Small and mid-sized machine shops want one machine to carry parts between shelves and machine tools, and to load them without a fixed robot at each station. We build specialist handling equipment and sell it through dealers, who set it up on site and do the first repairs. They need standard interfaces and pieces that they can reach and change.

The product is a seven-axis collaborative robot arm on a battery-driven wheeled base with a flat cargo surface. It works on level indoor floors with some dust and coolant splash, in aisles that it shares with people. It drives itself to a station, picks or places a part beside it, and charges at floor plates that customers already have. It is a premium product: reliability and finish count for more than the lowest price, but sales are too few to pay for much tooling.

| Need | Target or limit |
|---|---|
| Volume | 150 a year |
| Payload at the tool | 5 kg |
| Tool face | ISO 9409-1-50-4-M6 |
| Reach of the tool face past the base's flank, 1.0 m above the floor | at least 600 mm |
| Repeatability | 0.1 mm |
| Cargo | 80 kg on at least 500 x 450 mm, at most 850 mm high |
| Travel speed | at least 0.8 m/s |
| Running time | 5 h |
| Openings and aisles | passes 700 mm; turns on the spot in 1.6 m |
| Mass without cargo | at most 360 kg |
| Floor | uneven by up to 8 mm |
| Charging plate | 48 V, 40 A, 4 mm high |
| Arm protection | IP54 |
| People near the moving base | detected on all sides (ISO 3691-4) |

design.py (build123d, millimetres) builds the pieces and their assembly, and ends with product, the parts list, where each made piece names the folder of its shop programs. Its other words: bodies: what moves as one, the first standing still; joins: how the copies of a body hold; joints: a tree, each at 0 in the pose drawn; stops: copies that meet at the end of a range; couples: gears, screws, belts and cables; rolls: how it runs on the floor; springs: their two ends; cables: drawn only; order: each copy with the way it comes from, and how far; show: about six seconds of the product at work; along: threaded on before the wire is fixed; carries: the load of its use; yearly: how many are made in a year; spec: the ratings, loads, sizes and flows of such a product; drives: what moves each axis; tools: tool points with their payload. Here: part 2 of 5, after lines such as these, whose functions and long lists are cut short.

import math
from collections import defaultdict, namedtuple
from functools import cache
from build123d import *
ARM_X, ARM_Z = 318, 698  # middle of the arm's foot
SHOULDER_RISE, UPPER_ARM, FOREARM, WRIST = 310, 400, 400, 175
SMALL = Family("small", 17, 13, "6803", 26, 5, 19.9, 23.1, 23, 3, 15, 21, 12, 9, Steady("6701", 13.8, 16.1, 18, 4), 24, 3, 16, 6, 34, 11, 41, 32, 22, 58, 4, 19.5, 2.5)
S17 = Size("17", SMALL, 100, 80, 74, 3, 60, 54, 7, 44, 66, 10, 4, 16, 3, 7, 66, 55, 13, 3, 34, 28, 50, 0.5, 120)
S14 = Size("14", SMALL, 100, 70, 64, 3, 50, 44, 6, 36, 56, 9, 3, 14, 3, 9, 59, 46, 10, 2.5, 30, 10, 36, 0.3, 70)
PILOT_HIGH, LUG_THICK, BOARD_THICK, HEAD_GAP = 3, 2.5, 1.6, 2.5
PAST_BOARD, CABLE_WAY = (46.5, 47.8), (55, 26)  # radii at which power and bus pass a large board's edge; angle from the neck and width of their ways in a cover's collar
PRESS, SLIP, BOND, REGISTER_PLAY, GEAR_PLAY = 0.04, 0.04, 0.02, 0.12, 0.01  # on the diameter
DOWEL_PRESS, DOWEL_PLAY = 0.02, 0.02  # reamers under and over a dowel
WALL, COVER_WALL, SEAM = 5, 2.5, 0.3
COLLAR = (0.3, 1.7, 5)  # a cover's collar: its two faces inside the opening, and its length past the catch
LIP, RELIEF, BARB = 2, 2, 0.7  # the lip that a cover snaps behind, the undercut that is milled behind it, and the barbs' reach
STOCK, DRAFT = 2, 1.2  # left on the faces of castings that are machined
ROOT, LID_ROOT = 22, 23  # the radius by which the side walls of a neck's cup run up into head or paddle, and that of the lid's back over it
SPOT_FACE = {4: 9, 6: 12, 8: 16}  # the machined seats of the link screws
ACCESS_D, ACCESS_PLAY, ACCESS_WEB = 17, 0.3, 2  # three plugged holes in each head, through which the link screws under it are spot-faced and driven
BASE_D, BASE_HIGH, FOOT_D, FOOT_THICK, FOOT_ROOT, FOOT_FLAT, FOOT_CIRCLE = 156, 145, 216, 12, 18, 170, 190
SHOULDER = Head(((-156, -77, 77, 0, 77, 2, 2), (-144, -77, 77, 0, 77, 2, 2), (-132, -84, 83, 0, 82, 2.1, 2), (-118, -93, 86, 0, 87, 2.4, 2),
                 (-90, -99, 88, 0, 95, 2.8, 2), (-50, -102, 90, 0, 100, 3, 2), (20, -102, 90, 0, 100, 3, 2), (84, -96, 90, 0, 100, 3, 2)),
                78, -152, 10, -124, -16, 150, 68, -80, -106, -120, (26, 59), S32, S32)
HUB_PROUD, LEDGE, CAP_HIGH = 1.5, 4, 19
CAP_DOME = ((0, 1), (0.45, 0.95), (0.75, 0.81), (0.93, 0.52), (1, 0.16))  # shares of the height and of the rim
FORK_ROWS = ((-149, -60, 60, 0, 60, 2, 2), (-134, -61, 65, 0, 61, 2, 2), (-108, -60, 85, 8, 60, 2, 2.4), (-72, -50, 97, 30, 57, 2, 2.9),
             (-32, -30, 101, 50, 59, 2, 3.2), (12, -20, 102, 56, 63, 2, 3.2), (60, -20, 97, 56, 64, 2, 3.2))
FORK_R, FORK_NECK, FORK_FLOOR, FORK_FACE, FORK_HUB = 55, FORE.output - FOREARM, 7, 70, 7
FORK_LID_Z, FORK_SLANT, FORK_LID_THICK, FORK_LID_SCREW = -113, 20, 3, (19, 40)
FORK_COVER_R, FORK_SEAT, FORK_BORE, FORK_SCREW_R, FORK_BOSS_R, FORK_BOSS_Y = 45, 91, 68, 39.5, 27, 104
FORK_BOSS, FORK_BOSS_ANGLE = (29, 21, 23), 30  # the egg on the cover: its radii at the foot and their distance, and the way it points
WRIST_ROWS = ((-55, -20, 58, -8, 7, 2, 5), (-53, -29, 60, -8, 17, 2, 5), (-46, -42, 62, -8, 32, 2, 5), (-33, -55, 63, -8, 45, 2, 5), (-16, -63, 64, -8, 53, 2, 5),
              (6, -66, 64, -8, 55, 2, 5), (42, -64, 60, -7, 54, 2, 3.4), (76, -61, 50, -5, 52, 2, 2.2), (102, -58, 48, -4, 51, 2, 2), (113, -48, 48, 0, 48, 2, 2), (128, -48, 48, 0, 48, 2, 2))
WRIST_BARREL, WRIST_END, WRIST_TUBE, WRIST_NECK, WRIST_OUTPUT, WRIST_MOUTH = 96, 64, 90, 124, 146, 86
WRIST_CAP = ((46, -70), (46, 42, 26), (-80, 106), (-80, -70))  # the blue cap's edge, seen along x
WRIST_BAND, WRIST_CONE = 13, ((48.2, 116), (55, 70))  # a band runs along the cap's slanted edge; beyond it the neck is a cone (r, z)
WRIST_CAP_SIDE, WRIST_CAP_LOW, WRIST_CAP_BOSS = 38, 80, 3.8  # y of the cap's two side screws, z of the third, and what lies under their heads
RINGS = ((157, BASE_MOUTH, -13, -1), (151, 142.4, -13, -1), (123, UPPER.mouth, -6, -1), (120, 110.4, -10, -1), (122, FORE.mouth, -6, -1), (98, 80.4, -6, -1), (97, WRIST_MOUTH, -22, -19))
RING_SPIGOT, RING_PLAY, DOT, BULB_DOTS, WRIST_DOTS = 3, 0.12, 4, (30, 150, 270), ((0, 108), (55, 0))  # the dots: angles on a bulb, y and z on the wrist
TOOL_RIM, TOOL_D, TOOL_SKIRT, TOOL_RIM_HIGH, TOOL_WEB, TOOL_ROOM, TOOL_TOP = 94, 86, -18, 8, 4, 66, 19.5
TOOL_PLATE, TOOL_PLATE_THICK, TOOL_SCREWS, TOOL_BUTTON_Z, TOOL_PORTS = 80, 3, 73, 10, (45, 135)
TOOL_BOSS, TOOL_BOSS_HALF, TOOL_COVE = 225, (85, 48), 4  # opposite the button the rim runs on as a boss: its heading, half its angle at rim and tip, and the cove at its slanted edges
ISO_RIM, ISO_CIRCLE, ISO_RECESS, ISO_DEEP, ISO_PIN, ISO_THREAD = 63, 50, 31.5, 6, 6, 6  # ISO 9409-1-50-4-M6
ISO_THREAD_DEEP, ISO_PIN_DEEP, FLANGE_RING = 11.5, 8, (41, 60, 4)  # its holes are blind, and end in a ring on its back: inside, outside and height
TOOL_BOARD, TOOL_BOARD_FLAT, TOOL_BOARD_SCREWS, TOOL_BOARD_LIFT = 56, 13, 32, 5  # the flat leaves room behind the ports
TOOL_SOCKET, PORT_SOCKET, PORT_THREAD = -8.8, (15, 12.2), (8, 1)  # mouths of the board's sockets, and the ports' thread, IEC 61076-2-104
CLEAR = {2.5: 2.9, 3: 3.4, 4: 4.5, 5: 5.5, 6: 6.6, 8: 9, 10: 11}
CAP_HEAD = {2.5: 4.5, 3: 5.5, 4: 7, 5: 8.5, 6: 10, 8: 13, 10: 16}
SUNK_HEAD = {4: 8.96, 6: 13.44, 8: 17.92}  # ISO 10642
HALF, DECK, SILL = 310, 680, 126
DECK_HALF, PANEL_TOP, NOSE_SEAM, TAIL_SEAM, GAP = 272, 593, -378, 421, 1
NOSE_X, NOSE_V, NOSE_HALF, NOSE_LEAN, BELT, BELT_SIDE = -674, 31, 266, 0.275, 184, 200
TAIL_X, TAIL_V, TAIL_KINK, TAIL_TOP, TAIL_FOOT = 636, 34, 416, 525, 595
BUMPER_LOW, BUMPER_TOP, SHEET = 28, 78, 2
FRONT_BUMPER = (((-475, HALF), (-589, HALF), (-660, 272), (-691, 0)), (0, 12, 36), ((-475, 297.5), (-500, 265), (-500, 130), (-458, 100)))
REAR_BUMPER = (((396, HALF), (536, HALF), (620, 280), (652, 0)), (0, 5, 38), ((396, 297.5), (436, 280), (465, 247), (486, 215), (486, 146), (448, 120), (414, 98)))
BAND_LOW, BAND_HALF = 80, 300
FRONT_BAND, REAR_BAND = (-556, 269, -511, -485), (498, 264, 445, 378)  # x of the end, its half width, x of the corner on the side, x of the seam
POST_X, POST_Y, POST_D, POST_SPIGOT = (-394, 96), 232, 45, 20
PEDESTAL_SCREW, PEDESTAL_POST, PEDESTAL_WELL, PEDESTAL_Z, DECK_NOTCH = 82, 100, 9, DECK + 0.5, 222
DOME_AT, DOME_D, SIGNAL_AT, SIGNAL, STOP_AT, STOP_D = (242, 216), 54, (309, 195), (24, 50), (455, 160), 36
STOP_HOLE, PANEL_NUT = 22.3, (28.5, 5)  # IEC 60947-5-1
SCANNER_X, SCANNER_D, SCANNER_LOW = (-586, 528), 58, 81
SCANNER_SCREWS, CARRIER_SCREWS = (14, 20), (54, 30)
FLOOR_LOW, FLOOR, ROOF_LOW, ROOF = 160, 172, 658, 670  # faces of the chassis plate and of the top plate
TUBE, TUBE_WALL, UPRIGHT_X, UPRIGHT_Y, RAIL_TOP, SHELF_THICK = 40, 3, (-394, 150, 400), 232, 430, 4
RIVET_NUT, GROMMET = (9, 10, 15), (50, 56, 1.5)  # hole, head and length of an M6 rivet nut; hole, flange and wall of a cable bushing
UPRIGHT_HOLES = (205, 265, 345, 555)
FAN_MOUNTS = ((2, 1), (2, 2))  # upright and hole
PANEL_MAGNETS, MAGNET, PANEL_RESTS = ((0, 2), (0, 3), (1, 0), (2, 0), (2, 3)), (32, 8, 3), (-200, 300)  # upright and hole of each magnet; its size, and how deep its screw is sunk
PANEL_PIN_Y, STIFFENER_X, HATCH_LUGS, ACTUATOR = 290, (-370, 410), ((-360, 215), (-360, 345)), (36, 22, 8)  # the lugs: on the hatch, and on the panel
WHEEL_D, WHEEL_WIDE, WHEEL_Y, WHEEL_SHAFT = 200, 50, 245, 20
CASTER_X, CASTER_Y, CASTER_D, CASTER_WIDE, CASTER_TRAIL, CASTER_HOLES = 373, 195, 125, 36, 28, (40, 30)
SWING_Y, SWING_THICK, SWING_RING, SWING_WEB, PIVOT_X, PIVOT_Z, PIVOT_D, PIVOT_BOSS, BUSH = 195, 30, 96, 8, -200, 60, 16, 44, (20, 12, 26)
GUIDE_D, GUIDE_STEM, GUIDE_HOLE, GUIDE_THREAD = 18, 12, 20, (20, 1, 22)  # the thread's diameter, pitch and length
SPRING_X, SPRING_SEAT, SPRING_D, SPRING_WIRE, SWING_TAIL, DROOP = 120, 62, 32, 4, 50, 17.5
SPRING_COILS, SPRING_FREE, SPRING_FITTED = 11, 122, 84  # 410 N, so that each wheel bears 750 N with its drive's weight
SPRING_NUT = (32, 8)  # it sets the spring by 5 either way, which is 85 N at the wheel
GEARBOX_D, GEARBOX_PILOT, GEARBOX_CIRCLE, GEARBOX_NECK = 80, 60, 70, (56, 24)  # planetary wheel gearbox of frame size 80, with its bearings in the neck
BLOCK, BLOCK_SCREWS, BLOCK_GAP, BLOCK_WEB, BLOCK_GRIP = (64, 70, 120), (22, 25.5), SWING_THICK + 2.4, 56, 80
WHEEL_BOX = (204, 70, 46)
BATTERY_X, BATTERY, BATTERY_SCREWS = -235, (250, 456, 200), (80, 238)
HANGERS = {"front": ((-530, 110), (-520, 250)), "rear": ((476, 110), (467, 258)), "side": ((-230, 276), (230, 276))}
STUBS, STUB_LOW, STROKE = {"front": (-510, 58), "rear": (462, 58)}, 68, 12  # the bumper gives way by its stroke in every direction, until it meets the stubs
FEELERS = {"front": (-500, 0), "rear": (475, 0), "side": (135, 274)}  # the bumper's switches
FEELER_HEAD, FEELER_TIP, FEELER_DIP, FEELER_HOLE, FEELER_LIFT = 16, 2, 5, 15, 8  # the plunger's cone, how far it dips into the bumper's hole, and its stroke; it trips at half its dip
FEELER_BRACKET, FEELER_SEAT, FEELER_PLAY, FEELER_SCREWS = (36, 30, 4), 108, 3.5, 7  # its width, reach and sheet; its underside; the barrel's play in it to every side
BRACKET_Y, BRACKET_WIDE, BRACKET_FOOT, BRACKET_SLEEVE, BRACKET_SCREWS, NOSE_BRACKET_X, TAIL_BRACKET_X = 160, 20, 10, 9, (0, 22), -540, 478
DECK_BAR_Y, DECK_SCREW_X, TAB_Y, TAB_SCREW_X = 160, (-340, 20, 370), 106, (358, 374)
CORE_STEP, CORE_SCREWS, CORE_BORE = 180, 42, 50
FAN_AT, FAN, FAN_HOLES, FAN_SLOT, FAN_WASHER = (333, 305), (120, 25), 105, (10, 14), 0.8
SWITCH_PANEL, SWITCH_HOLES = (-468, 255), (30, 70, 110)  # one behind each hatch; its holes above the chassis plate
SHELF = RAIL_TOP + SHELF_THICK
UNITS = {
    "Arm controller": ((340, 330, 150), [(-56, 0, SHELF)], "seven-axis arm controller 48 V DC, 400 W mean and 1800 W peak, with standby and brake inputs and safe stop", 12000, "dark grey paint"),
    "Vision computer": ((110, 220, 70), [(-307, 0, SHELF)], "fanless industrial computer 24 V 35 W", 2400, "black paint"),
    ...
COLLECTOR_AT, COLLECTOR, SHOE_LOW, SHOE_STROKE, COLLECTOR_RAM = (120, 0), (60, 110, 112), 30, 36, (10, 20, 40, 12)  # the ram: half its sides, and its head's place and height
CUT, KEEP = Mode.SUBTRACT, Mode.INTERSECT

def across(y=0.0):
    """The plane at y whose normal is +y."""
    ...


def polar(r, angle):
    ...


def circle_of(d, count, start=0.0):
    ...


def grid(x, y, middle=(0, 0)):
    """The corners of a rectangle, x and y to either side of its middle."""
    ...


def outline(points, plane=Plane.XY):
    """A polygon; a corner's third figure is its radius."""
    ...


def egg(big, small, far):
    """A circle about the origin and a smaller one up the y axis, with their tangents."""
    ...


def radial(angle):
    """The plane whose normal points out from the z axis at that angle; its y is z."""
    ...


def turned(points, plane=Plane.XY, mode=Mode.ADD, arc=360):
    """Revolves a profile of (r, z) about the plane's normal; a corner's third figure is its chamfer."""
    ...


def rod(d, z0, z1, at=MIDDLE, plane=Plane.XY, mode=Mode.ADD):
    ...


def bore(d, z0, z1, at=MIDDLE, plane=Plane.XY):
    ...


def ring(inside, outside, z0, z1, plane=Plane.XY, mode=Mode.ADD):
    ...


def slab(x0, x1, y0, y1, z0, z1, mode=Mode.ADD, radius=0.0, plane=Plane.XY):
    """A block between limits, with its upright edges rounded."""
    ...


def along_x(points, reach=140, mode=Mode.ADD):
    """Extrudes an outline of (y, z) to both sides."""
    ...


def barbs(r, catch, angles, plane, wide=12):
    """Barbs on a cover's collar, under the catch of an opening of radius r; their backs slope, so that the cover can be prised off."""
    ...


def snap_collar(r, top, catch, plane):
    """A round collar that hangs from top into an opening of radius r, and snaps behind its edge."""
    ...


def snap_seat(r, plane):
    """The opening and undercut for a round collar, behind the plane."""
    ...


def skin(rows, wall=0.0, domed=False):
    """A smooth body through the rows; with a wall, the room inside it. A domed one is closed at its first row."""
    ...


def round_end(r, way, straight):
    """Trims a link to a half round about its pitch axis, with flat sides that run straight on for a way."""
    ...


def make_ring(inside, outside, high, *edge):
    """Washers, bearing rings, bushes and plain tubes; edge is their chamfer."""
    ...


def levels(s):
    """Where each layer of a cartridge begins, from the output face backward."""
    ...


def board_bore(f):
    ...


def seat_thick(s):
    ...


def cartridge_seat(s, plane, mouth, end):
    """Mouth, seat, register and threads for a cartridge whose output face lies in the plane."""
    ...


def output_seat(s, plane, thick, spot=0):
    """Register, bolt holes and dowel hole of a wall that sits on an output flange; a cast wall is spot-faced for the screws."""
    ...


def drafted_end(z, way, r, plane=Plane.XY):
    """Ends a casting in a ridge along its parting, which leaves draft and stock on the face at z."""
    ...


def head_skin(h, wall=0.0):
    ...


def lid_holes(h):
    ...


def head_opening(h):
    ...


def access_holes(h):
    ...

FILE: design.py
def make_head_plug(h):
    """Three studs on one web, set in silicone from inside; they close a head's access holes flush with its top"""
    inside, reach, ((x, near), (_, far), _) = h.radius - WALL, ACCESS_D / 2 + 2, access_holes(h)
    with BuildPart() as plug:
        slab(x - reach, reach - x, far - reach, min(near + reach, h.face - seat_thick(h.above) - 0.5), 0, h.radius, radius=reach / 2)
        rod(2 * inside, -140, 0, plane=across(), mode=KEEP)
        rod(ACCESS_D - ACCESS_PLAY, 0, h.radius, access_holes(h))
        ring(2 * (inside - ACCESS_WEB), 2 * h.radius, -140, 0, across(), KEEP)
    return plug.part


def make_head_cover(h):
    """The round cover on the head's crowned face; its collar snaps behind the lip."""
    outward = Plane.XZ.offset(-h.seat)
    with BuildPart() as collar:
        snap_collar(head_opening(h), 40, -LIP, outward.rotated((0, 45, 0)))
        for side in (-1, 1):  # ways for the cables
            slab(-CABLE_WAY[1] / 2, CABLE_WAY[1] / 2, -h.cover, 0, -20, 0, CUT, plane=outward.rotated((0, side * CABLE_WAY[0], 0)))
    with BuildPart() as hollow:
        add(skin(h.rows, COVER_WALL))
        rod(2 * h.cover - 6, -1, 50, plane=outward, mode=KEEP)
        add(collar.part, mode=CUT)
    with BuildPart() as cover:
        rod(2 * (h.cover - SEAM), 0, 50, plane=outward)
        add(collar.part)
        add(skin(h.rows), mode=KEEP)
        add(hollow.part, mode=CUT)
    return cover.part


def make_shelf_lid(h):
    """Closes the neck's cup beside the head, and sweeps up into the head's face."""
    start, floor = h.face - 1 + SEAM, h.neck + h.floor
    with BuildPart() as hollow:
        add(skin(h.rows, WALL))
        along_x([(start, h.rim - 1), (start, h.shelf - 3), (100, h.lip - 6), (100, h.lip - 7)], h.radius - 4, KEEP)
    with BuildPart() as lid:
        add(head_skin(h))
        along_x([(start, h.rim, LID_ROOT), (start, h.shelf + 18), (start + 1.5, h.shelf + 18), (start + 1.5, h.shelf, 13), (100, h.lip - 3), (100, h.rim)], mode=KEEP)
        add(hollow.part, mode=CUT)
        rod(10, floor, h.shelf + (h.lip - 3 - h.shelf) * (h.lid_screw[1] + 5 - start) / (100 - start) - 0.5, lid_holes(h))
        bore(CLEAR[3], floor, floor + 4, lid_holes(h))
        bore(6.5, floor + 4, h.shelf, lid_holes(h))
    return lid.part


def make_barrel(h):
    """The white sleeve over a pitch joint's bearing, in the cartridge's coordinates; a set screw holds it."""
    z, (_, mouth, end, _) = levels(h.above), RINGS[1 if h is SHOULDER else 3]
    with BuildPart() as sleeve:
        turned([(mouth / 2, z.seat, 0.5), (h.barrel / 2, z.seat), (h.barrel / 2, end, 0.3), (mouth / 2, end, 0.5)])
        bore(DOT, 0, h.barrel, [(0, barrel_dot(h))], radial(180))
    return sleeve.part


def barrel_dot(h):
    return levels(h.above).rim + 10


# ---------------------------------------------------------------- upper arm and forearm
def cap_plane(b):
    """The slanted seat of the blue cap; its normal points out of the bulb."""
    return Plane(Pos(0, b.cap_y, b.cap_z - b.cap_y * math.tan(math.radians(b.slant))) * Rot(180 - b.slant, 0, 0))


def notch(b, grown=0.0, hub=0.0):
    """The room beside the paddle and behind the bulb, in which the previous link turns."""
    rise, face = math.tan(math.radians(b.slant)), b.face + HUB_PROUD + grown + hub
    return [(face, -140), (face, b.cap_z + grown - face * rise, 4 if grown else b.root), (-140, b.cap_z + grown + 140 * rise), (-140, -140)]


def side_opening(b, less=0.0):
    """The window under the side cover: wide over the bolt circle, narrow toward the bulb."""
    return Plane.XZ.offset(-b.seat) * egg(side_radius(b) - less, b.small_r - less, side_far(b))


def side_radius(b):
    return b.below.spline_circle / 2 + b.below.link_bolt + 1


def side_far(b):
    return b.cover_end - b.small_r - 8


@cache
def bulb_skin(b, wall=0.0):
    with BuildPart() as body:
        add(skin(b.rows, wall))
        round_end(b.radius - wall, 1, 100)
    return body.part


@cache
def bulb_room(b):
    seat = b.output + levels(b.above).seat
    with BuildPart() as room:
        add(bulb_skin(b, WALL))
        along_x(notch(b, LEDGE, 0.5), mode=CUT)
        bore(2 * side_radius(b) + 2, b.face, b.face + b.hub, plane=across())
        along_x([(b.seat - LEDGE, -140), (b.seat - LEDGE, b.cover_end + WALL), (140, b.cover_end + WALL), (140, -140)], mode=CUT)
        bore(200, seat - seat_thick(b.above), seat + STOCK)
        bore(200, b.neck - 22, b.neck + 20)
        rod(b.mouth - 2 * STOCK, seat + STOCK, b.neck + 30)
        rod(b.above.housing - 2 * STOCK, seat - seat_thick(b.above) - 1, seat + STOCK + 1)
        rod(2 * b.opening - 2 * STOCK, -LEDGE - 1, 5, plane=cap_plane(b))
        rod(b.below.family.pilot - 2 * STOCK, b.face - 5, b.face + b.hub + 1, plane=across())
        extrude(side_opening(b, STOCK), LEDGE + 1, both=True)
        along_x([(b.seat + STOCK, -140), (b.seat + STOCK, b.cover_end - STOCK), (140, b.cover_end - STOCK), (140, -140)])
    with BuildPart() as beside:
        along_x(notch(b))
        bore(2 * side_radius(b) + 10, b.face - STOCK, b.face + 5, plane=across())
    return room.part.fuse(beside.part)


def bulb_blank(b):
    with BuildPart() as blank:
        add(bulb_skin(b))
        drafted_end(b.neck, 1, b.rows[-1][4])
    return blank.part


def bulb_dot(b):
    return b.neck - 30


def make_bulb(b):
    with BuildPart() as link:
        add(bulb_skin(b))
        add(bulb_room(b), mode=CUT)
        bore(200, b.neck, b.neck + 10)
        cartridge_seat(b.above, Plane.XY.offset(b.output), b.mouth, 0)
        bore(2 * side_radius(b) + 14, b.face - 10, b.face, plane=across())
        output_seat(b.below, across(b.face), b.hub, SPOT_FACE[b.below.link_bolt])
        slab(-140, 140, b.seat, 140, -140, b.cover_end, CUT)
        extrude(side_opening(b), LEDGE, both=True, mode=CUT)
        extrude(Pos(0, -LIP, 0) * side_opening(b, -RELIEF), LEDGE - LIP, dir=(0, -1, 0), mode=CUT)
        snap_seat(b.opening, cap_plane(b))
        for angle in BULB_DOTS:
            bore(DOT, b.mouth / 2 - 2, 100, [(0, bulb_dot(b))], radial(angle))
    return link.part


def make_side_cover(b):
    """The crowned outer face of a paddle; its collar snaps behind the window's edge."""
    with BuildPart() as collar:
        for less, mode in ((COLLAR[0], Mode.ADD), (COLLAR[1], CUT)):
            extrude(Pos(0, 40, 0) * side_opening(b, less), 40 + LIP + COLLAR[2], dir=(0, -1, 0), mode=mode)
        barbs(side_radius(b), -LIP, (10, 90, 170), across(b.seat))
        barbs(b.small_r, -LIP, (270,), across(b.seat).shift_origin((0, b.seat, side_far(b))))
    with BuildPart() as hollow:
        add(bulb_skin(b, COVER_WALL))
        slab(-140, 140, b.seat - 1, 140, -140, b.cover_end - 3, KEEP)
        add(collar.part, mode=CUT)
    with BuildPart() as cover:
        slab(-140, 140, b.seat, 140, -140, b.cover_end - SEAM)
        add(collar.part)
        add(bulb_skin(b), mode=KEEP)
        add(hollow.part, mode=CUT)
    return cover.part


def cap_rows(b, wall=0.0):
    near, far, mid, half, *full = b.cap_rim
    return tuple((up * (CAP_HIGH - wall), mid + (near - mid) * out + wall, mid + (far - mid) * out - wall, mid, half * out - wall, *full) for up, out in CAP_DOME)


def make_bulb_cap(b):
    """The blue dome that covers the back of a bulb; z = 0 is its seat, and its rim follows the paddle's root."""
    with BuildPart() as beside:
        along_x(notch(b))
    with BuildPart() as collar:
        snap_collar(b.opening, CAP_HIGH, -LIP, Plane.XY)
    with BuildPart() as hollow:
        add(skin(cap_rows(b, COVER_WALL)))
        add(collar.part, mode=CUT)
    with BuildPart() as cap:
        add(skin(cap_rows(b)))
        add(hollow.part, mode=CUT)
        add(cap_plane(b).to_local_coords(beside.part), mode=KEEP)
        snap_collar(b.opening, 1, -LIP, Plane.XY)
    return cap.part


# ---------------------------------------------------------------- wrist fork
def fork_notch(lower=0.0, face=FORK_FACE + HUB_PROUD):
    """The room in which the wrist turns, down to the slanted lid or lower."""
    rise = math.tan(math.radians(FORK_SLANT))
    return [(face, 140), (face, FORK_LID_Z - lower + face * rise), (-80, FORK_LID_Z - lower - 80 * rise), (-80, 140)]


@cache
def fork_skin(wall=0.0):
    with BuildPart() as body:
        add(skin(FORK_ROWS, wall))
        round_end(FORK_R - wall, -1, 40)
    return body.part


def fork_lid_holes():
    return [(side * FORK_LID_SCREW[0], FORK_LID_SCREW[1]) for side in (-1, 1)]


def fork_cover_holes():
    return circle_of(2 * FORK_SCREW_R, 3, 90)


@cache
def fork_room():
    inner, corner = FORK_FACE + FORK_HUB, fork_notch(FORK_LID_THICK)[1][1]
    with BuildPart() as room:
        add(fork_skin(WALL - 0.5))
        along_x([(-140, FORK_NECK + FORK_FLOOR), (140, FORK_NECK + FORK_FLOOR), (140, 140), (inner, 140), (inner, corner - 2, 4), (FORK_FACE + HUB_PROUD - 1, corner - 2), (FORK_FACE + HUB_PROUD - 1, 0), (-140, 0)], mode=KEEP)
        bore(2 * FORK_COVER_R + 2 * WALL, FORK_SEAT - 6, 140, plane=across())
        rod(FORK_BORE - 2 * STOCK, FORK_SEAT - 7, FORK_SEAT + STOCK + 1, plane=across())
        rod(2 * FORK_COVER_R - 2 * STOCK, FORK_SEAT + STOCK, 140, plane=across())
        rod(SMALL.pilot - 2 * STOCK, FORK_FACE - 5, inner + 1, plane=across())
        rod(SMALL.pilot - 2 * STOCK, FORK_NECK - 30, FORK_NECK + FORK_FLOOR + 1)
    with BuildPart() as beside:
        top, root, *rim = fork_notch(FORK_LID_THICK)
        along_x([top, (*root, ROOT), *rim])
        bore(S17.flange + 8, FORK_FACE - STOCK, FORK_FACE + 5, plane=across())
    return room.part.fuse(beside.part)


def fork_blank():
    with BuildPart() as blank:
        add(fork_skin())
        drafted_end(FORK_NECK, -1, FORK_ROWS[0][4])
    return blank.part


def make_fork():
    with BuildPart() as fork:
        add(fork_skin())
        add(fork_room(), mode=CUT)
        bore(200, FORK_NECK - 10, FORK_NECK)
        output_seat(S17, Plane.XY.offset(FORK_NECK), FORK_FLOOR, SPOT_FACE[S17.link_bolt])
        bore(3, FORK_NECK, FORK_NECK + FORK_FLOOR, fork_lid_holes())
        bore(S17.flange + 12, FORK_FACE - 10, FORK_FACE, plane=across())
        output_seat(S17, across(FORK_FACE), FORK_HUB, SPOT_FACE[S17.link_bolt])
        bore(2 * FORK_COVER_R, FORK_SEAT, 140, plane=across())
        bore(FORK_BORE, FORK_SEAT - 6, FORK_SEAT, plane=across())
        bore(3, FORK_SEAT - 6, FORK_SEAT, fork_cover_holes(), across())
    return fork.part


def make_fork_lid():
    """The slanted face of the fork's collar, which rises to the paddle."""
    face, floor = FORK_FACE + HUB_PROUD - SEAM, FORK_NECK + FORK_FLOOR
    (_, high), (far, low) = fork_notch(0, face)[1:3]
    with BuildPart() as lid:
        add(fork_skin())
        along_x([(far, low - FORK_LID_THICK), (face, high - FORK_LID_THICK, LID_ROOT), (face, high + 16), (face - 1.5, high + 16), (face - 1.5, high - 0.5, 20), (far, low)], mode=KEEP)
        rod(9, floor, FORK_LID_Z + 13, fork_lid_holes())
        bore(CLEAR[3], floor, floor + 4, fork_lid_holes())
        bore(6.2, floor + 4, high + 10, fork_lid_holes())
    return lid.part


def make_fork_cover():
    with BuildPart() as cover:
        add(skin(FORK_ROWS))
        extrude(across(FORK_BOSS_Y - 9) * Rot(0, 0, FORK_BOSS_ANGLE - 90) * egg(*FORK_BOSS), 9, dir=(0, 1, 0), taper=35)
        rod(2 * (FORK_COVER_R - SEAM), FORK_SEAT, 140, plane=across(), mode=KEEP)
        turned([(0, FORK_SEAT), (FORK_BOSS_R + 5, FORK_SEAT), (FORK_BOSS_R + 5, FORK_BOSS_Y - 10), (FORK_BOSS_R - 5, FORK_BOSS_Y - 6), (0, FORK_BOSS_Y - 6)], across(), CUT)
        bore(CLEAR[3], FORK_SEAT, FORK_SEAT + 2, fork_cover_holes(), across())
        bore(6.2, FORK_SEAT + 2, 140, fork_cover_holes(), across())
    return cover.part


# ---------------------------------------------------------------- wrist and tool end
WRIST_LUG = -52  # y of the face that the cap's third screw goes into


def wrist_seats():
    """y of the J6 cartridge's seat, z of the J7 cartridge's."""
    return FORK_FACE + levels(S17).seat, WRIST_OUTPUT + levels(S14).seat


def wrist_waist(wall=0.0):
    """What is left off the neck beyond the band; with a wall, off the room inside. The band's edge has draft to both sides."""
    (y0, z0, _), (y1, z1) = WRIST_CAP[1:3]
    slope, ((r0, low), (r1, high)) = (z1 - z0) / (y1 - y0), WRIST_CONE
    with BuildPart() as band:
        slab(-90, 90, -90, 90, 0, 2 * WRIST_NECK)
        for side in (-1, 1):
            split(bisect_by=Plane((0, y0, z0 + WRIST_BAND - wall), z_dir=(side * 0.06, -slope, 1)), keep=Keep.BOTTOM)
    with BuildPart() as waist:
        turned([(r0 - wall, WRIST_NECK + 10), (r0 - wall, low), (r1 - wall, high), (80, high), (80, WRIST_NECK + 10)])
        add(band.part, mode=CUT)
    return waist.part


@cache
def wrist_skin():
    with BuildPart() as body:
        add(skin(WRIST_ROWS, domed=True))
        slab(-140, 140, WRIST_END - 2, 140, -140, 140, CUT)
        add(wrist_waist(), mode=CUT)
        rod(WRIST_BARREL, 44, WRIST_END + 2 * STOCK, plane=across())
    return body.part


@cache
def wrist_room():
    pitch, roll = wrist_seats()
    with BuildPart() as room:
        add(skin(WRIST_ROWS, WALL, True))
        slab(-140, 140, WRIST_END - 2 - WALL, 140, -140, 140, CUT)
        add(wrist_waist(WALL), mode=CUT)
        along_x(WRIST_CAP)
        bore(WRIST_TUBE, pitch - seat_thick(S17), 140, plane=across())
        bore(200, roll - seat_thick(S14), 140)
        slab(-6, 6, WRIST_LUG, WRIST_LUG + 8, WRIST_CAP_LOW - 6, 140, CUT)
        rod(RINGS[5][1] - 2 * STOCK, pitch + STOCK, WRIST_END + 30, plane=across())
        rod(S17.housing - 2 * STOCK, pitch - seat_thick(S17) - 1, pitch + STOCK + 1, plane=across())
        rod(WRIST_MOUTH - 2 * STOCK, roll + STOCK, WRIST_NECK + 30)
        rod(S14.housing - 2 * STOCK, roll - seat_thick(S14) - 1, roll + STOCK + 1)
    return room.part


def wrist_blank():
    with BuildPart() as blank:
        add(wrist_skin())
        drafted_end(WRIST_NECK, 1, WRIST_ROWS[-1][4])
        drafted_end(WRIST_END, 1, WRIST_BARREL / 2, across())
    return blank.part


def wrist_cap_screws():
    """The planes in which the cap's three screws bear, facing out."""
    return [*(Plane((side * (WRIST_TUBE / 2 + WRIST_CAP_BOSS), WRIST_CAP_SIDE, 0), x_dir=(0, side, 0), z_dir=(side, 0, 0)) for side in (-1, 1)),
            Plane.XZ.offset(WRIST_CAP_BOSS - WRIST_LUG).shift_origin((0, WRIST_LUG - WRIST_CAP_BOSS, WRIST_CAP_LOW))]


def make_wrist():
    with BuildPart() as wrist:
        add(wrist_skin())
        add(wrist_room(), mode=CUT)
        bore(200, WRIST_NECK, WRIST_NECK + 10)
        cartridge_seat(S14, Plane.XY.offset(WRIST_OUTPUT), WRIST_MOUTH, 0)
        bore(WRIST_BARREL + 4, WRIST_END, WRIST_END + 10, plane=across())
        cartridge_seat(S17, across(FORK_FACE), RINGS[5][1], 0)
        for plane in wrist_cap_screws():
            bore(3, -12, 0, plane=plane)
        for side in (-1, 1):
            bore(DOT, 38, 60, [(side * y, z) for y, z in WRIST_DOTS], radial(90 - 90 * side))
    return wrist.part


def make_wrist_cap():
    edge = [(p[0] - SEAM, p[1] - SEAM, *p[2:]) for p in WRIST_CAP]
    with BuildPart() as hollow:
        add(skin(WRIST_ROWS, COVER_WALL, True))
        for plane in wrist_cap_screws():
            bore(10, -WRIST_CAP_BOSS, 10, plane=plane)
    with BuildPart() as cap:
        add(skin(WRIST_ROWS, domed=True))
        along_x(edge, mode=KEEP)
        add(hollow.part, mode=CUT)
        for plane in wrist_cap_screws():
            bore(CLEAR[3], -WRIST_CAP_BOSS - 1, 0, plane=plane)
            bore(6.2, 0, 15, plane=plane)
    return cap.part


def tool_board_holes():
    return circle_of(TOOL_BOARD_SCREWS, 2)


def tool_ports():
    """The planes of the hand-guiding button and the gripper socket, on the tool housing's side."""
    return [Plane(Rot(0, 0, angle) * Pos(TOOL_D / 2 - 1, 0, TOOL_BUTTON_Z) * Rot(0, 90, 0)) for angle in TOOL_PORTS]


def tool_housing_blank():
    """z = 0 is J7's output face; the skirt reaches back over the gear."""
    with BuildPart() as blank:
        turned([(SMALL.pilot / 2, 0), (S14.out / 2 + 2, 0), (S14.out / 2 + 2, TOOL_SKIRT), (TOOL_RIM / 2, TOOL_SKIRT, 0.5), (TOOL_RIM / 2, TOOL_TOP, 1),
                (TOOL_D / 2, TOOL_TOP), (TOOL_D / 2, TOOL_TOP + TOOL_PLATE_THICK, 1), ((TOOL_PLATE + SLIP) / 2, TOOL_TOP + TOOL_PLATE_THICK, 0.5), ((TOOL_PLATE + SLIP) / 2, TOOL_TOP),
                (TOOL_ROOM / 2, TOOL_TOP), (TOOL_ROOM / 2, TOOL_WEB), (SMALL.pilot / 2, TOOL_WEB)])
        output_seat(S14, Plane.XY, TOOL_WEB)
    return blank.part


def make_tool_housing():
    rim, (root, tip), r = TOOL_SKIRT + TOOL_RIM_HIGH, TOOL_BOSS_HALF, TOOL_D / 2
    with BuildPart() as waist:
        turned([(r - 2, rim), (r + 12, rim), (r + 12, TOOL_TOP), (r - 2, TOOL_TOP)], Plane(Rot(0, 0, TOOL_BOSS + root + 5)), arc=350 - 2 * root)
        for side in (-1, 1):
            edge, back = TOOL_BOSS + side * root, TOOL_BOSS + side * (2 * root - tip + 8)
            with BuildSketch(Plane.XY.offset(rim)) as cove:
                add(outline([polar(r - 1, edge), polar(r + 11, edge), polar(r + 11, back), polar(r - 1, back)]))
                with Locations(polar(r + TOOL_COVE - 0.03, edge)):
                    Circle(TOOL_COVE)
            add(Solid.extrude_linear_with_rotation(cove.sketch.face(), (0, 0, 0), (0, 0, TOOL_TOP - rim), side * (tip - root)))
        bore(TOOL_D, rim, TOOL_TOP)
    with BuildPart() as housing:
        add(tool_housing_blank())
        add(waist.part, mode=CUT)
        bore(3, TOOL_TOP - 7, TOOL_TOP, circle_of(TOOL_SCREWS, 6, 30))
        bore(2.5, 0, TOOL_WEB, tool_board_holes())
        for plane in tool_ports():
            bore(PORT_THREAD[0], -12, 0, plane=plane)
            bore(12, 0, 3, plane=plane)
    return housing.part


def make_tool_flange():
    """ISO 9409-1-50-4-M6."""
    face, (inside, outside, high) = WRIST - WRIST_OUTPUT, FLANGE_RING
    with BuildPart() as flange:
        turned([(0, TOOL_TOP), (TOOL_PLATE / 2, TOOL_TOP, 0.5), (TOOL_PLATE / 2, TOOL_TOP + TOOL_PLATE_THICK), (ISO_RIM / 2, TOOL_TOP + TOOL_PLATE_THICK), (ISO_RIM / 2, face, 0.5),
                (ISO_RECESS / 2, face, 0.5), (ISO_RECESS / 2, face - ISO_DEEP), (0, face - ISO_DEEP)])
        turned([(inside / 2, TOOL_TOP), (inside / 2, TOOL_TOP - high, 0.5), (outside / 2, TOOL_TOP - high, 0.5), (outside / 2, TOOL_TOP)])
        bore(ISO_THREAD, face - ISO_THREAD_DEEP, face, circle_of(ISO_CIRCLE, 4, 45))
        bore(ISO_PIN, face - ISO_PIN_DEEP, face, [(ISO_CIRCLE / 2, 0)])
        bore(CLEAR[3], TOOL_TOP, face, circle_of(TOOL_SCREWS, 6, 30))
    return flange.part


def make_tool_board():
    with BuildPart() as board:
        ring(board_bore(SMALL), TOOL_BOARD, 0, BOARD_THICK)
        slab(-TOOL_BOARD, TOOL_BOARD, TOOL_BOARD_FLAT, TOOL_BOARD, 0, BOARD_THICK, CUT)
        bore(2.7, 0, BOARD_THICK, tool_board_holes())
    return board.part


def make_tool_port(knob):
    """An M8 x 1 panel part: the button with its knob, or the socket with its collar."""
    with BuildPart() as port:
        turned([(0, -11), (4, -11), (4, 0), (5.5, 0), (5.5, 2), (4.5, 2), (4.5, knob, 1), (0, knob)])
    return port.part


# ================================================================ bent sheet
# A leaf is a flat face and its bends. A bend runs from a to b on the leaf's edge, with the leaf to its right, and carries the next leaf,
# whose x runs along the bend and whose y leads away from it. The inner radius is one thickness; a positive angle folds up.
Leaf = namedtuple("Leaf", "face bends", defaults=((),))
Bend = namedtuple("Bend", "a b angle leaf")


def setback(angle, thick):
    """From the sharp outer corner to where the bend begins."""
    return 2 * thick * math.tan(math.radians(abs(angle) / 2))


def pierced(points, holes=()):
    """A polygon with round holes (x, y, d)."""
    return Face(outline(points).outer_wire(), [Wire.make_circle(d / 2, Plane((x, y, 0))) for x, y, d in holes])


def oblong(x0, x1, y0, y1, holes=()):
    return pierced([(x0, y0), (x1, y0), (x1, y1), (x0, y1)], holes)


def bend_place(bend):
    return Pos(*bend.a) * Rot(0, 0, math.degrees(math.atan2(bend.b[1] - bend.a[1], bend.b[0] - bend.a[0])))


def fold(leaf, thick, place=Location()):
    extrude(place * leaf.face, thick, dir=Plane(place).z_dir)
    for bend in leaf.bends:
        edge, centre = place * bend_place(bend), 2 * thick if bend.angle > 0 else -thick
        axis = Axis((0, 0, centre), (math.copysign(1, bend.angle), 0, 0)).located(edge)
        revolve(edge * outline([(0, 0), (math.dist(bend.a, bend.b), 0), (math.dist(bend.a, bend.b), thick), (0, thick)], Plane.XZ), axis, abs(bend.angle))
        fold(bend.leaf, thick, edge * Pos(0, 0, centre) * Rot(bend.angle, 0, 0) * Pos(0, 0, -centre))


def bent(leaf, thick):
    with BuildPart() as part:
        fold(leaf, thick)
    return part.part


def both_sides(points):
    return [(x, side * y) for x, y in points for side in (-1, 1)]


def sized(points, d):
    return [(x, y, d) for x, y in points]


# ================================================================ frame
def bracket_places():
    """Each bracket stands square to the face that it carries: the nose's two, then the tail's."""
    nose, tail = math.degrees(math.atan2(NOSE_V, NOSE_HALF)), math.degrees(math.atan2(TAIL_V, DECK_HALF))
    return ([Pos(NOSE_BRACKET_X, side * BRACKET_Y, 0) * Rot(0, 0, -side * nose) for side in (-1, 1)],
            [Pos(TAIL_BRACKET_X, side * BRACKET_Y, 0) * Rot(0, 0, 180 + side * tail) for side in (-1, 1)])


def bracket_holes(place):
    return [tuple((place * Pos(x, 0, 0)).position)[:2] for x in BRACKET_SCREWS]


def unit_holes(size, at=(0, 0)):
    return grid(size[0] / 2 + 6, size[1] / 2 - 8 if size[1] > 60 else 0, at)


def holes_of_units(level):
    return [p for size, places, *_ in UNITS.values() for x, y, z in places if z == level for p in unit_holes(size, (x, y))]


def switch_places():
    """One bumper switch at each end and one on each flank."""
    return [*(Pos(*FEELERS[end], FLOOR_LOW) for end in STUBS), *(Pos(x, y, FLOOR_LOW) * Rot(0, 0, -90) for x, y in both_sides([FEELERS["side"]]))]


def stub_places(end):
    return both_sides([STUBS[end]])


def panel_pins():
    return both_sides([(PANEL_RESTS[1], PANEL_PIN_Y)])


def carrier_holes(end):
    return grid(0, CARRIER_SCREWS[1], (SCANNER_X[end] - math.copysign(CARRIER_SCREWS[0], SCANNER_X[end]), 0))


def switch_panel_holes():
    return both_sides(grid(28, 0, (SWITCH_PANEL[0], SWITCH_PANEL[1] - 22)))

def band_screws():
    """Planes on the band's outer face in which its screws bear."""
    z = (FLOOR_LOW + FLOOR) / 2
    ends = [Plane((x, y, z), z_dir=(math.copysign(1, x), 0, 0)) for x in (FRONT_BAND[0], REAR_BAND[0]) for y in (-205, -60, 60, 205)]
    return ends + [Plane((x, side * BAND_HALF, z), z_dir=(0, side, 0)) for side in (-1, 1) for x in band_side_x()]


def band_side_x():
    middle = (FRONT_BAND[3] + REAR_BAND[3]) / 2
    return [middle + d for d in (-400, -220, 220, 400)]


def chassis_threads():
    switches = [tuple((place * Pos(*p)).position)[:2] for place in switch_places() for p in grid(FEELER_SCREWS, 0)]
    return {4: holes_of_units(FLOOR) + switches + unit_holes(COLLECTOR, COLLECTOR_AT),
            6: [*both_sides([p for places in HANGERS.values() for p in places]), *grid(*BATTERY_SCREWS, (BATTERY_X, 0)), *carrier_holes(0), *carrier_holes(1), *switch_panel_holes()],
            8: [*(p for at in grid(CASTER_X, CASTER_Y) for p in grid(*CASTER_HOLES, at)), *both_sides(grid(*BLOCK_SCREWS, (PIVOT_X, SWING_Y)))]}


CHASSIS_CABLE_HOLES = ((-78, -50), (-78, 50), (0, 30), (-460, -60), (430, 0), (200, 20))


def chassis_face():
    half, (front, wide, side, _), (rear, back, flank, _) = BAND_HALF - SHEET - 0.2, FRONT_BAND, REAR_BAND
    corners = [(front + SHEET, wide - 3, 6), (side + 2, half, 6), (flank - 2, half, 6), (rear - SHEET, back - 3, 6)]
    with BuildSketch() as plate:
        add(outline(corners + [(x, -y, r) for x, y, r in corners[::-1]]))
        with Locations(*grid(0, WHEEL_Y)):
            RectangleRounded(WHEEL_D - 12, WHEEL_WIDE + 10, 6, mode=CUT)
        with Locations(*CHASSIS_CABLE_HOLES):
            Circle(GROMMET[0] / 2, mode=CUT)
    return plate.face()


def make_chassis_plate():
    with BuildPart() as plate:
        extrude(Pos(0, 0, FLOOR_LOW) * chassis_face(), FLOOR - FLOOR_LOW, dir=(0, 0, 1))
        for m, places in chassis_threads().items():
            bore(m, FLOOR_LOW, FLOOR, places)
        bore(CLEAR[8], FLOOR_LOW, FLOOR, grid(0, SWING_Y, (SPRING_X, 0)))
        bore(CLEAR[6], FLOOR_LOW, FLOOR, [p for places in bracket_places() for place in places for p in bracket_holes(place)])
        bore(6 - DOWEL_PRESS, FLOOR_LOW, FLOOR, panel_pins())
        for plane in band_screws():
            bore(5, -13, 0, plane=plane)
    return plate.part


def square_tube(length):
    with BuildPart() as tube:
        slab(-TUBE / 2, TUBE / 2, -TUBE / 2, TUBE / 2, 0, length, radius=TUBE_WALL + 1)
        slab(TUBE_WALL - TUBE / 2, TUBE / 2 - TUBE_WALL, TUBE_WALL - TUBE / 2, TUBE / 2 - TUBE_WALL, 0, length, CUT, 1)
    return tube.part


def rivet_nut_holes(heights):
    """Countersunk holes in the +y wall of a square tube."""
    with Locations(*[across(TUBE / 2).location * Pos(0, -z) for z in heights]):
        CounterSinkHole(RIVET_NUT[0] / 2, RIVET_NUT[1] / 2, TUBE_WALL + 1, counter_sink_angle=90)


def make_upright():
    with BuildPart() as tube:
        add(square_tube(ROOF_LOW - FLOOR))
        rivet_nut_holes([z - FLOOR for z in UPRIGHT_HOLES])
    return tube.part


def make_bumper_stop():
    """Welded under the chassis plate, it reaches through a window of the bumper and takes the blow at the end of the stroke."""
    return square_tube(FLOOR_LOW - STUB_LOW)


CROSS_LONG = 2 * UPRIGHT_Y - TUBE
SHELF_SCREW_Y = 180


def make_cross_tube():
    """Rivet nuts in its two holes take the shelf; under the top plate the holes vent the tube."""
    with BuildPart() as tube:
        add(square_tube(CROSS_LONG))
        rivet_nut_holes([CROSS_LONG / 2 + side * SHELF_SCREW_Y for side in (-1, 1)])
    return tube.part


def rail_long(bay):
    return UPRIGHT_X[bay + 1] - UPRIGHT_X[bay] - TUBE


def make_rail(bay):
    with BuildPart() as tube:
        add(square_tube(rail_long(bay)))
        bore(5.5, TUBE / 2 - TUBE_WALL, TUBE / 2, [(0, -rail_long(bay) / 2)], across())
    return tube.part


def post_places():
    return [(x, side * POST_Y) for x in POST_X for side in (-1, 1)]


def deck_screws():
    return [(x, side * DECK_BAR_Y) for x in DECK_SCREW_X for side in (-1, 1)]


def tab_screws():
    return both_sides([(x, TAB_Y) for x in TAB_SCREW_X])


def pedestal_posts():
    return grid(PEDESTAL_SCREW, PEDESTAL_SCREW, (ARM_X, 0))


def top_plate_face():
    with BuildSketch() as plate:
        with Locations(((UPRIGHT_X[0] + UPRIGHT_X[2]) / 2, 0)):
            RectangleRounded(UPRIGHT_X[2] - UPRIGHT_X[0] + TUBE, 2 * UPRIGHT_Y + TUBE + 12, 8)
        with Locations((-120, 0)):
            RectangleRounded(440, 260, 30, mode=CUT)
        with Locations((ARM_X, 0)):
            Circle(CORE_BORE / 2, mode=CUT)
        with Locations(*both_sides([DOME_AT, SIGNAL_AT])):
            Circle(12, mode=CUT)
    return plate.face()


def make_top_plate():
    """The posts' four M10 threads take eye bolts, when the vehicle is lifted to change a wheel."""
    with BuildPart() as plate:
        extrude(Pos(0, 0, ROOF_LOW) * top_plate_face(), ROOF - ROOF_LOW, dir=(0, 0, 1))
        bore(10, ROOF_LOW, ROOF, post_places() + grid(CORE_SCREWS, CORE_SCREWS, (ARM_X, 0)))
        bore(5, ROOF_LOW, ROOF, deck_screws())
        bore(4, ROOF_LOW, ROOF, tab_screws() + pedestal_posts())
    return plate.part


def shelf_screws():
    return [(x, side * SHELF_SCREW_Y) for x in UPRIGHT_X for side in (-1, 1)]


SHELF_CABLE_HOLES = ((200, 0), (280, 0), (-280, 170))


def shelf_leaf():
    half = UPRIGHT_Y - TUBE / 2 - 6
    return Leaf(oblong(UPRIGHT_X[0] - TUBE / 2, UPRIGHT_X[2] + TUBE / 2, -half, half, [*sized(shelf_screws(), CLEAR[6]), *sized(SHELF_CABLE_HOLES, GROMMET[0])]))


def make_shelf():
    with BuildPart() as shelf:
        fold(shelf_leaf(), SHELF_THICK)
        bore(4, 0, SHELF_THICK, holes_of_units(SHELF))
    return shelf.part


def tray_leaf():
    x, y = BATTERY[0] / 2 + 1 - SHEET, BATTERY_SCREWS[1] + 12
    side = Leaf(pierced([(0, 0), (2 * y, 0), (2 * y, 26, 10), (0, 26, 10)]))
    return Leaf(oblong(-x, x, -y, y, sized(grid(*BATTERY_SCREWS), 8)), [Bend((-x, -y), (-x, y), 90, side), Bend((x, y), (x, -y), 90, side)])


def make_battery_tray():
    return bent(tray_leaf(), SHEET)


def carrier_leaf():
    """Carries a scanner ahead of the chassis plate; x points away from the vehicle."""
    back, aside = CARRIER_SCREWS
    return Leaf(pierced([(-back - 14, -42, 5), (26, -42, 20), (26, 42, 20), (-back - 14, 42, 5)], [*sized(grid(0, aside, (-back, 0)), CLEAR[6]), *sized(grid(*SCANNER_SCREWS), CLEAR[4]), (-12, 0, 14)]))


def make_scanner_carrier():
    return bent(carrier_leaf(), SHELF_THICK)


def fan_plate_leaf():
    """Guards the fan, and seals it against the filter mat; the fan's middle is the origin."""
    half, end, (wide, pitch) = FAN[0] / 2 + 4, UPRIGHT_X[2] - FAN_AT[0] + 14, FAN_SLOT
    with BuildSketch() as plate:
        add(outline([(-half, -half, 5), (end, -half, 5), (end, half, 5), (-half, half, 5)]))
        for y in (pitch * (k - 3.5) for k in range(8)):
            with Locations((0, y)):
                SlotCenterToCenter(2 * round(math.sqrt(((FAN[0] - 6 - wide) / 2) ** 2 - y ** 2)), wide, mode=CUT)
    return Leaf(plate.face())


def fan_plate_holes():
    return [(UPRIGHT_X[k] - FAN_AT[0], UPRIGHT_HOLES[j] - FAN_AT[1]) for k, j in FAN_MOUNTS]


def make_fan_plate():
    with BuildPart() as plate:
        fold(fan_plate_leaf(), SHELF_THICK)
        bore(4, 0, SHELF_THICK, grid(FAN_HOLES / 2, FAN_HOLES / 2))
        with Locations(*[(x, y, SHELF_THICK) for x, y in fan_plate_holes()]):
            CounterSinkHole(CLEAR[6] / 2, SUNK_HEAD[6] / 2, counter_sink_angle=90)  # ISO 10642 M6
    return plate.part


def switch_panel_leaf():
    back = setback(90, SHEET)
    face = Leaf(pierced([(0, 0), (84, 0), (84, SWITCH_HOLES[-1] + 20, 8), (0, SWITCH_HOLES[-1] + 20, 8)], [(42, z - back, STOP_HOLE) for z in SWITCH_HOLES]))
    return Leaf(oblong(-42, 42, back, 36, sized(grid(28, 0, (0, 22)), CLEAR[6])), [Bend((42, back), (-42, back), 90, face)])


def make_switch_panel():
    return bent(switch_panel_leaf(), SHEET)


def make_pedestal_core():
    """Carries the arm's foot above the deck; z = 0 is the top plate."""
    step, top = DECK + 0.5 - ROOF, ARM_Z - ROOF
    with BuildPart() as core:
        turned([(0, 0), (CORE_STEP / 2, 0, 1), (CORE_STEP / 2, step), (FOOT_D / 2, step, 1), (FOOT_D / 2, top, 1), (0, top)])
        bore(CORE_BORE, 0, top)
        bore(CLEAR[10], 0, top, grid(CORE_SCREWS, CORE_SCREWS))
        bore(18, top - 11, top, grid(CORE_SCREWS, CORE_SCREWS))
        bore(8, step, top, circle_of(FOOT_CIRCLE, 8, 22.5))
        for fit, at in zip((-DOWEL_PRESS, BOND), circle_of(FOOT_CIRCLE, 2, 90)):  # the dowel is pressed in, the diamond pin turned to its heading and bonded
            bore(6 + fit, step, top, [at])
    return core.part


# ================================================================ running gear, with a swing arm's origin on the axle, in its own middle plane
def swing_face():
    seat, low, pivot, r = SPRING_SEAT - WHEEL_D / 2, SWING_TAIL - WHEEL_D / 2, Vector(PIVOT_X, PIVOT_Z - WHEEL_D / 2), PIVOT_BOSS / 2
    chin, brow = Vector(-20, low), Vector(-12, 40)

    def tangent(to, side):
        reach = to - pivot
        return tuple(pivot + (reach.normalized() * r).rotate(Axis.Z, side * math.degrees(math.acos(r / reach.length))))[:2]

    with BuildSketch() as arm:
        Circle(SWING_RING / 2)
        with Locations(pivot):
            Circle(r)
        add(outline([tangent(chin, -1), (chin.X, chin.Y), (SPRING_X + 20, low, 5), (SPRING_X + 20, seat, 5), (SPRING_X - 30, seat, 30), (24, 30), (brow.X, brow.Y), tangent(brow, 1)]))
        inside = [v for v in arm.vertices() if abs(math.hypot(v.X, v.Y) - SWING_RING / 2) < 0.01 and v.Y > 0]
        fillet(inside, 15)
    return Plane.XZ.offset(-SWING_THICK / 2) * arm.face()


def gearbox_holes():
    return circle_of(GEARBOX_CIRCLE, 4, 45)


def make_swing_arm(side):
    """The gearbox lies in a pocket on the inner face; side is the sign of y."""
    with BuildPart() as arm:
        extrude(swing_face(), SWING_THICK, dir=(0, -1, 0))
        bore(GEARBOX_D + 1, -SWING_THICK, SWING_THICK / 2 - SWING_WEB, plane=across())
        bore(GEARBOX_PILOT, -SWING_THICK, SWING_THICK, plane=across())
        bore(CLEAR[6], -SWING_THICK, SWING_THICK, gearbox_holes(), across())
        bore(BUSH[0] - PRESS, -SWING_THICK, SWING_THICK, [(PIVOT_X, WHEEL_D / 2 - PIVOT_Z)], across())
        bore(GUIDE_HOLE, -WHEEL_D / 2, 0, [(SPRING_X, 0)])
        if side < 0:
            mirror(about=Plane.XZ, mode=Mode.REPLACE)
    return arm.part


def make_pivot_block():
    (long, wide, high), top, gap = BLOCK, FLOOR_LOW - PIVOT_Z, BLOCK_GAP / 2
    with BuildPart() as block:
        slab(-long / 2, long / 2, -wide / 2, wide / 2, top - high, top)
        slab(-long, long, -gap, gap, top - high, top - BLOCK_WEB, CUT)
        bore(PIVOT_D, -wide, wide, plane=across())
        bore(CLEAR[8], top - high, top, grid(*BLOCK_SCREWS))
        bore(CAP_HEAD[8] + 1, top - high, top - BLOCK_GRIP, grid(*BLOCK_SCREWS))
    return block.part


def make_pivot_pin():
    """Headed, with the groove of a DIN 6799 clip 12."""
    r, end = (PIVOT_D - SLIP) / 2, BLOCK[1] + 0.3
    with BuildPart() as pin:
        turned([(0, -4), (11, -4, 0.5), (11, 0), (r, 0), (r, end), (6, end), (6, end + 1.5), (r, end + 1.5), (r, end + 5.5, 1), (0, end + 5.5)])
    return pin.part


def make_clip():
    with BuildPart() as clip:
        ring(12, 23, 0, 1.3)
        slab(0, 12, -5.2, 5.2, 0, 1.3, CUT)
    return clip.part


def make_bush():
    with BuildPart() as bush:
        turned([(PIVOT_D / 2 + 0.02, 1), (BUSH[2] / 2, 1), (BUSH[2] / 2, 0), (BUSH[0] / 2, 0), (BUSH[0] / 2, -BUSH[1], 0.5), (PIVOT_D / 2 + 0.02, -BUSH[1])])
    return bush.part


def make_spring():
    """The room that the coils take"""
    return make_ring(SPRING_D - 2 * SPRING_WIRE, SPRING_D, SPRING_FITTED)


GUIDE_LONG = FLOOR_LOW - SWING_TAIL + DROOP


def make_spring_guide():
    """Hangs from the chassis plate through nut, spring and arm; the washer on its end stops the arm's fall."""
    d, _, long = GUIDE_THREAD
    with BuildPart() as guide:
        turned([(0, 0), (d / 2, 0, 0.5), (d / 2, -long, 0.5), (GUIDE_D / 2, -long), (GUIDE_D / 2, -55, 2), (GUIDE_STEM / 2, -55), (GUIDE_STEM / 2, -GUIDE_LONG, 0.5), (0, -GUIDE_LONG)])
        bore(8, -18, 0)
        bore(6, -GUIDE_LONG, 14 - GUIDE_LONG)
    return guide.part


def make_spring_nut():
    """A round nut with four slots for a hook spanner; its locking ring isn't drawn"""
    outside, high = SPRING_NUT
    with BuildPart() as nut:
        add(make_ring(GUIDE_THREAD[0], outside, high, 0.5))
        with Locations((0, 0, high / 2)), PolarLocations(outside / 2, 4):
            Box(4, 4, high, mode=CUT)
    return nut.part


HUB = (26, 62)  # the wheel's hub, from the gearbox's face


def make_gear_motor():
    """Planetary gearbox, servo motor, brake and encoder; z = 0 is the face that is screwed on."""
    inside, pilot, neck, long = WHEEL_SHAFT / 2 + 2.55, (GEARBOX_PILOT - SLIP) / 2, GEARBOX_NECK[0] / 2, GEARBOX_NECK[1]
    with BuildPart() as case:
        turned([(0, -10), (inside, -10), (inside, long), (neck, long, 1), (neck, SWING_WEB), (pilot, SWING_WEB, 1), (pilot, 0), (GEARBOX_D / 2, 0, 1), (GEARBOX_D / 2, -68, 1), (0, -68)])
        slab(-30, 30, -30, 30, -160, -68, radius=7)
        rod(54, -182, -160)
        bore(6, -12, 0, gearbox_holes())
    return case.part


def make_gear_shaft():
    """With a parallel key 6 x 6, DIN 6885."""
    with BuildPart() as shaft:
        turned([(0, -9.9), (WHEEL_SHAFT / 2 + 2.5, -9.9), (WHEEL_SHAFT / 2 + 2.5, HUB[0]), (WHEEL_SHAFT / 2, HUB[0]), (WHEEL_SHAFT / 2, HUB[1] - 1, 1), (0, HUB[1] - 1)])
        slab(0, WHEEL_SHAFT / 2 + 2.5, -3, 3, HUB[0] + 4, HUB[1] - 4)
        bore(6, HUB[1] - 18, HUB[1])
    return shaft.part


def make_wheel():
    inner = WHEEL_Y - WHEEL_WIDE / 2 - (SWING_Y + SWING_THICK / 2 - SWING_WEB)
    outer, r = inner + WHEEL_WIDE, WHEEL_D / 2
    with BuildPart() as wheel:
        turned([(WHEEL_SHAFT / 2 + 0.01, HUB[0]), (22, HUB[0]), (24, inner + 16), (r - 24, inner + 16), (r - 22, inner), (r, inner, 3), (r, outer, 3), (r - 22, outer),
                (r - 24, outer - 22), (24, outer - 22), (22, HUB[1]), (WHEEL_SHAFT / 2 + 0.01, HUB[1])])
        slab(0, WHEEL_SHAFT / 2 + 2.8, -3.01, 3.01, HUB[0], HUB[1], CUT)
    return wheel.part


def wheel_box_leaf():
    """Welded over a wheel's slot; its corners are welded shut, and are drawn without the bead"""
    back = setback(90, SHEET)
    x, y, trim = WHEEL_BOX[0] / 2 - back, WHEEL_BOX[1] / 2 - back, 0.8
    sides = (((trim - x, y), (x - trim, y)), ((x - trim, -y), (trim - x, -y)), ((x, y - trim), (x, trim - y)), ((-x, trim - y), (-x, y - trim)))
    return Leaf(oblong(-x, x, -y, y), [Bend(a, b, -90, Leaf(oblong(0, math.dist(a, b), 0, WHEEL_BOX[2] - back))) for a, b in sides])


def make_wheel_box():
    return bent(wheel_box_leaf(), SHEET)


def make_caster_plate():
    """z = 0 is the floor, for the plate and the fork of a caster."""
    with BuildPart() as plate:
        slab(-52.5, 52.5, -42.5, 42.5, FLOOR_LOW - 6, FLOOR_LOW, radius=8)
        turned([(0, FLOOR_LOW - 6), (20, FLOOR_LOW - 6), (20, FLOOR_LOW - 15), (12, FLOOR_LOW - 15), (12, FLOOR_LOW - 22), (18, FLOOR_LOW - 22), (18, FLOOR_LOW - 25), (0, FLOOR_LOW - 25)])
        bore(CLEAR[8], FLOOR_LOW - 6, FLOOR_LOW, grid(*CASTER_HOLES))
    return plate.part


def make_caster_fork():
    top, axle, gap = FLOOR_LOW - 15.05, CASTER_D / 2, CASTER_WIDE / 2 + 0.2
    with BuildPart() as fork:
        ring(24.1, 68, top - 6.9, top)
        for y in (-gap - 4, gap):
            extrude(outline([(-22, top - 1), (CASTER_TRAIL - 14, axle - 14, 8), (CASTER_TRAIL + 16, axle - 14, 8), (CASTER_TRAIL + 16, axle + 20), (22, top - 1)], Plane.XZ.offset(-y)), 4, dir=(0, 1, 0))
        rod(12, -gap - 9, gap + 9, [(CASTER_TRAIL, -axle)], across())
    return fork.part


def make_caster_wheel():
    w, r = CASTER_WIDE / 2, CASTER_D / 2
    with BuildPart() as wheel:
        turned([(6.03, -w), (18, -w), (20, -6), (r - 18, -6), (r - 16, -w), (r, -w, 3), (r, w, 3), (r - 16, w), (r - 18, 6), (20, 6), (18, w), (6.03, w)])
    return wheel.part


# ================================================================ bumper and band
def drawn_in(points, depths):
    """An open chain of corners whose sides are moved to their right by the depths; its ends keep their x."""
    lines = []
    for a, b, depth in zip(points, points[1:], depths):
        way = (Vector(b) - Vector(a)).normalized()
        lines.append((Vector(a) + Vector(way.Y, -way.X) * depth, way))
    meet = [p + u * ((q - p).cross(v).Z / u.cross(v).Z) for (p, u), (q, v) in zip(lines, lines[1:])]
    return [lines[0][0], *meet, Vector(points[-1][0], lines[-1][0].Y)]


def bumper_end_leaf(end):
    """The top, from which six faces are bent down; their mitres are welded shut with the ring, and are drawn without the bead"""
    corners, draws, inner = FRONT_BUMPER if end == "front" else REAR_BUMPER
    way = -1 if end == "front" else 1
    top = [*((x, way * y) for x, y in corners), *((x, -way * y) for x, y in corners[-2::-1])]
    draws, high = [*draws, *draws[::-1]], BUMPER_TOP - BUMPER_LOW
    angles = [90 + math.degrees(math.atan2(d, high)) for d in draws]
    backs = [setback(a, SHEET) for a in angles]
    base, foot, edge, bends = drawn_in(top, backs), drawn_in(top, draws), [], []
    for k, angle in enumerate(angles):
        u = (base[k + 1] - base[k]).normalized()
        trim = (0.8 * (k > 0), 0.8 * (k < 5))
        a, b, slant = base[k] + u * trim[0], base[k + 1] - u * trim[1], math.hypot(high, draws[k]) - backs[k] - SHEET * draws[k] / high
        x0, x1 = (foot[k] - a).dot(u) + trim[0], (foot[k + 1] - a).dot(u) - trim[1]
        bends.append(Bend((a.X, a.Y), (b.X, b.Y), -angle, Leaf(outline([(0, 0), ((b - a).length, 0), (x1, slant), (x0, slant)]))))
    edge = [*((p.X, p.Y) for p in base), *((x, -way * y) for x, y in inner), *((x, way * y) for x, y in inner[::-1])]
    access = [p for place in bracket_places()[0] for p in bracket_holes(place)] * (end == "front")  # for the driver of the nose's screws
    with BuildSketch() as flange:
        add(pierced(edge, [*sized(both_sides(HANGERS[end]), CLEAR[6]), *sized(access, 12), (*FEELERS[end], FEELER_HOLE)]))
        with Locations(*stub_places(end)):
            RectangleRounded(TUBE + 2 * STROKE, TUBE + 2 * STROKE, 3, mode=CUT)
    return Leaf(flange.face(), bends)


def make_bumper_end(end):
    return bent(bumper_end_leaf(end), SHEET)


def bumper_side_leaf(side):
    x0, x1, edge = FRONT_BUMPER[0][0][0], REAR_BUMPER[0][0][0], HALF - setback(90, SHEET)
    holes, inner, reach = sorted([*sized(HANGERS["side"], CLEAR[6]), (*FEELERS["side"], FEELER_HOLE)], reverse=True), REAR_BUMPER[2][0][1], STROKE + 4
    lugs = [p for x, y, _ in holes for p in ((x + 30, inner), (x + reach, y - reach), (x - reach, y - reach), (x - 30, inner))]
    top = [(x, side * y) for x, y in [(x0, edge), (x1, edge), (x1, inner), *lugs, (x0, inner)]]
    return Leaf(pierced(top, [(x, side * y, d) for x, y, d in holes]),
                [Bend(*top[:2][::side], -90, Leaf(oblong(0, x1 - x0, 0, BUMPER_TOP - BUMPER_LOW - setback(90, SHEET))))])


def make_bumper_side(side):
    return bent(bumper_side_leaf(side), SHEET)


BAND_HIGH = FLOOR - 0.5 - BAND_LOW


def band_end_leaf(end):
    """x runs across the vehicle, y up, z inward."""
    x, half, corner, seam = FRONT_BAND if end == "front" else REAR_BAND
    first = math.degrees(math.atan2(abs(x - corner), BAND_HALF - half))
    backs = setback(first, SHEET), setback(90 - first, SHEET)
    slant, wide = math.hypot(x - corner, BAND_HALF - half) - sum(backs), half - backs[0]
    leg = Leaf(oblong(0, BAND_HIGH, 0, abs(corner - seam) - backs[1] - GAP / 2))
    facet = Leaf(oblong(0, BAND_HIGH, 0, slant), [Bend((0, slant), (BAND_HIGH, slant), 90 - first, leg)])
    holes = [(p.origin.Y, p.origin.Z - BAND_LOW, CLEAR[5]) for p in band_screws() if p.origin.X == x]
    return Leaf(oblong(-wide, wide, 0, BAND_HIGH, holes), [Bend((-wide, 0), (-wide, BAND_HIGH), first, facet), Bend((wide, BAND_HIGH), (wide, 0), first, facet)])


def make_band_end(end):
    return bent(band_end_leaf(end), SHEET)


def band_side_leaf():
    return Leaf(oblong(FRONT_BAND[3] + GAP / 2, REAR_BAND[3] - GAP / 2, BAND_LOW, BAND_LOW + BAND_HIGH, [(x, (FLOOR_LOW + FLOOR) / 2, CLEAR[5]) for x in band_side_x()]))


def make_band_side():
    return bent(band_side_leaf(), SHEET)
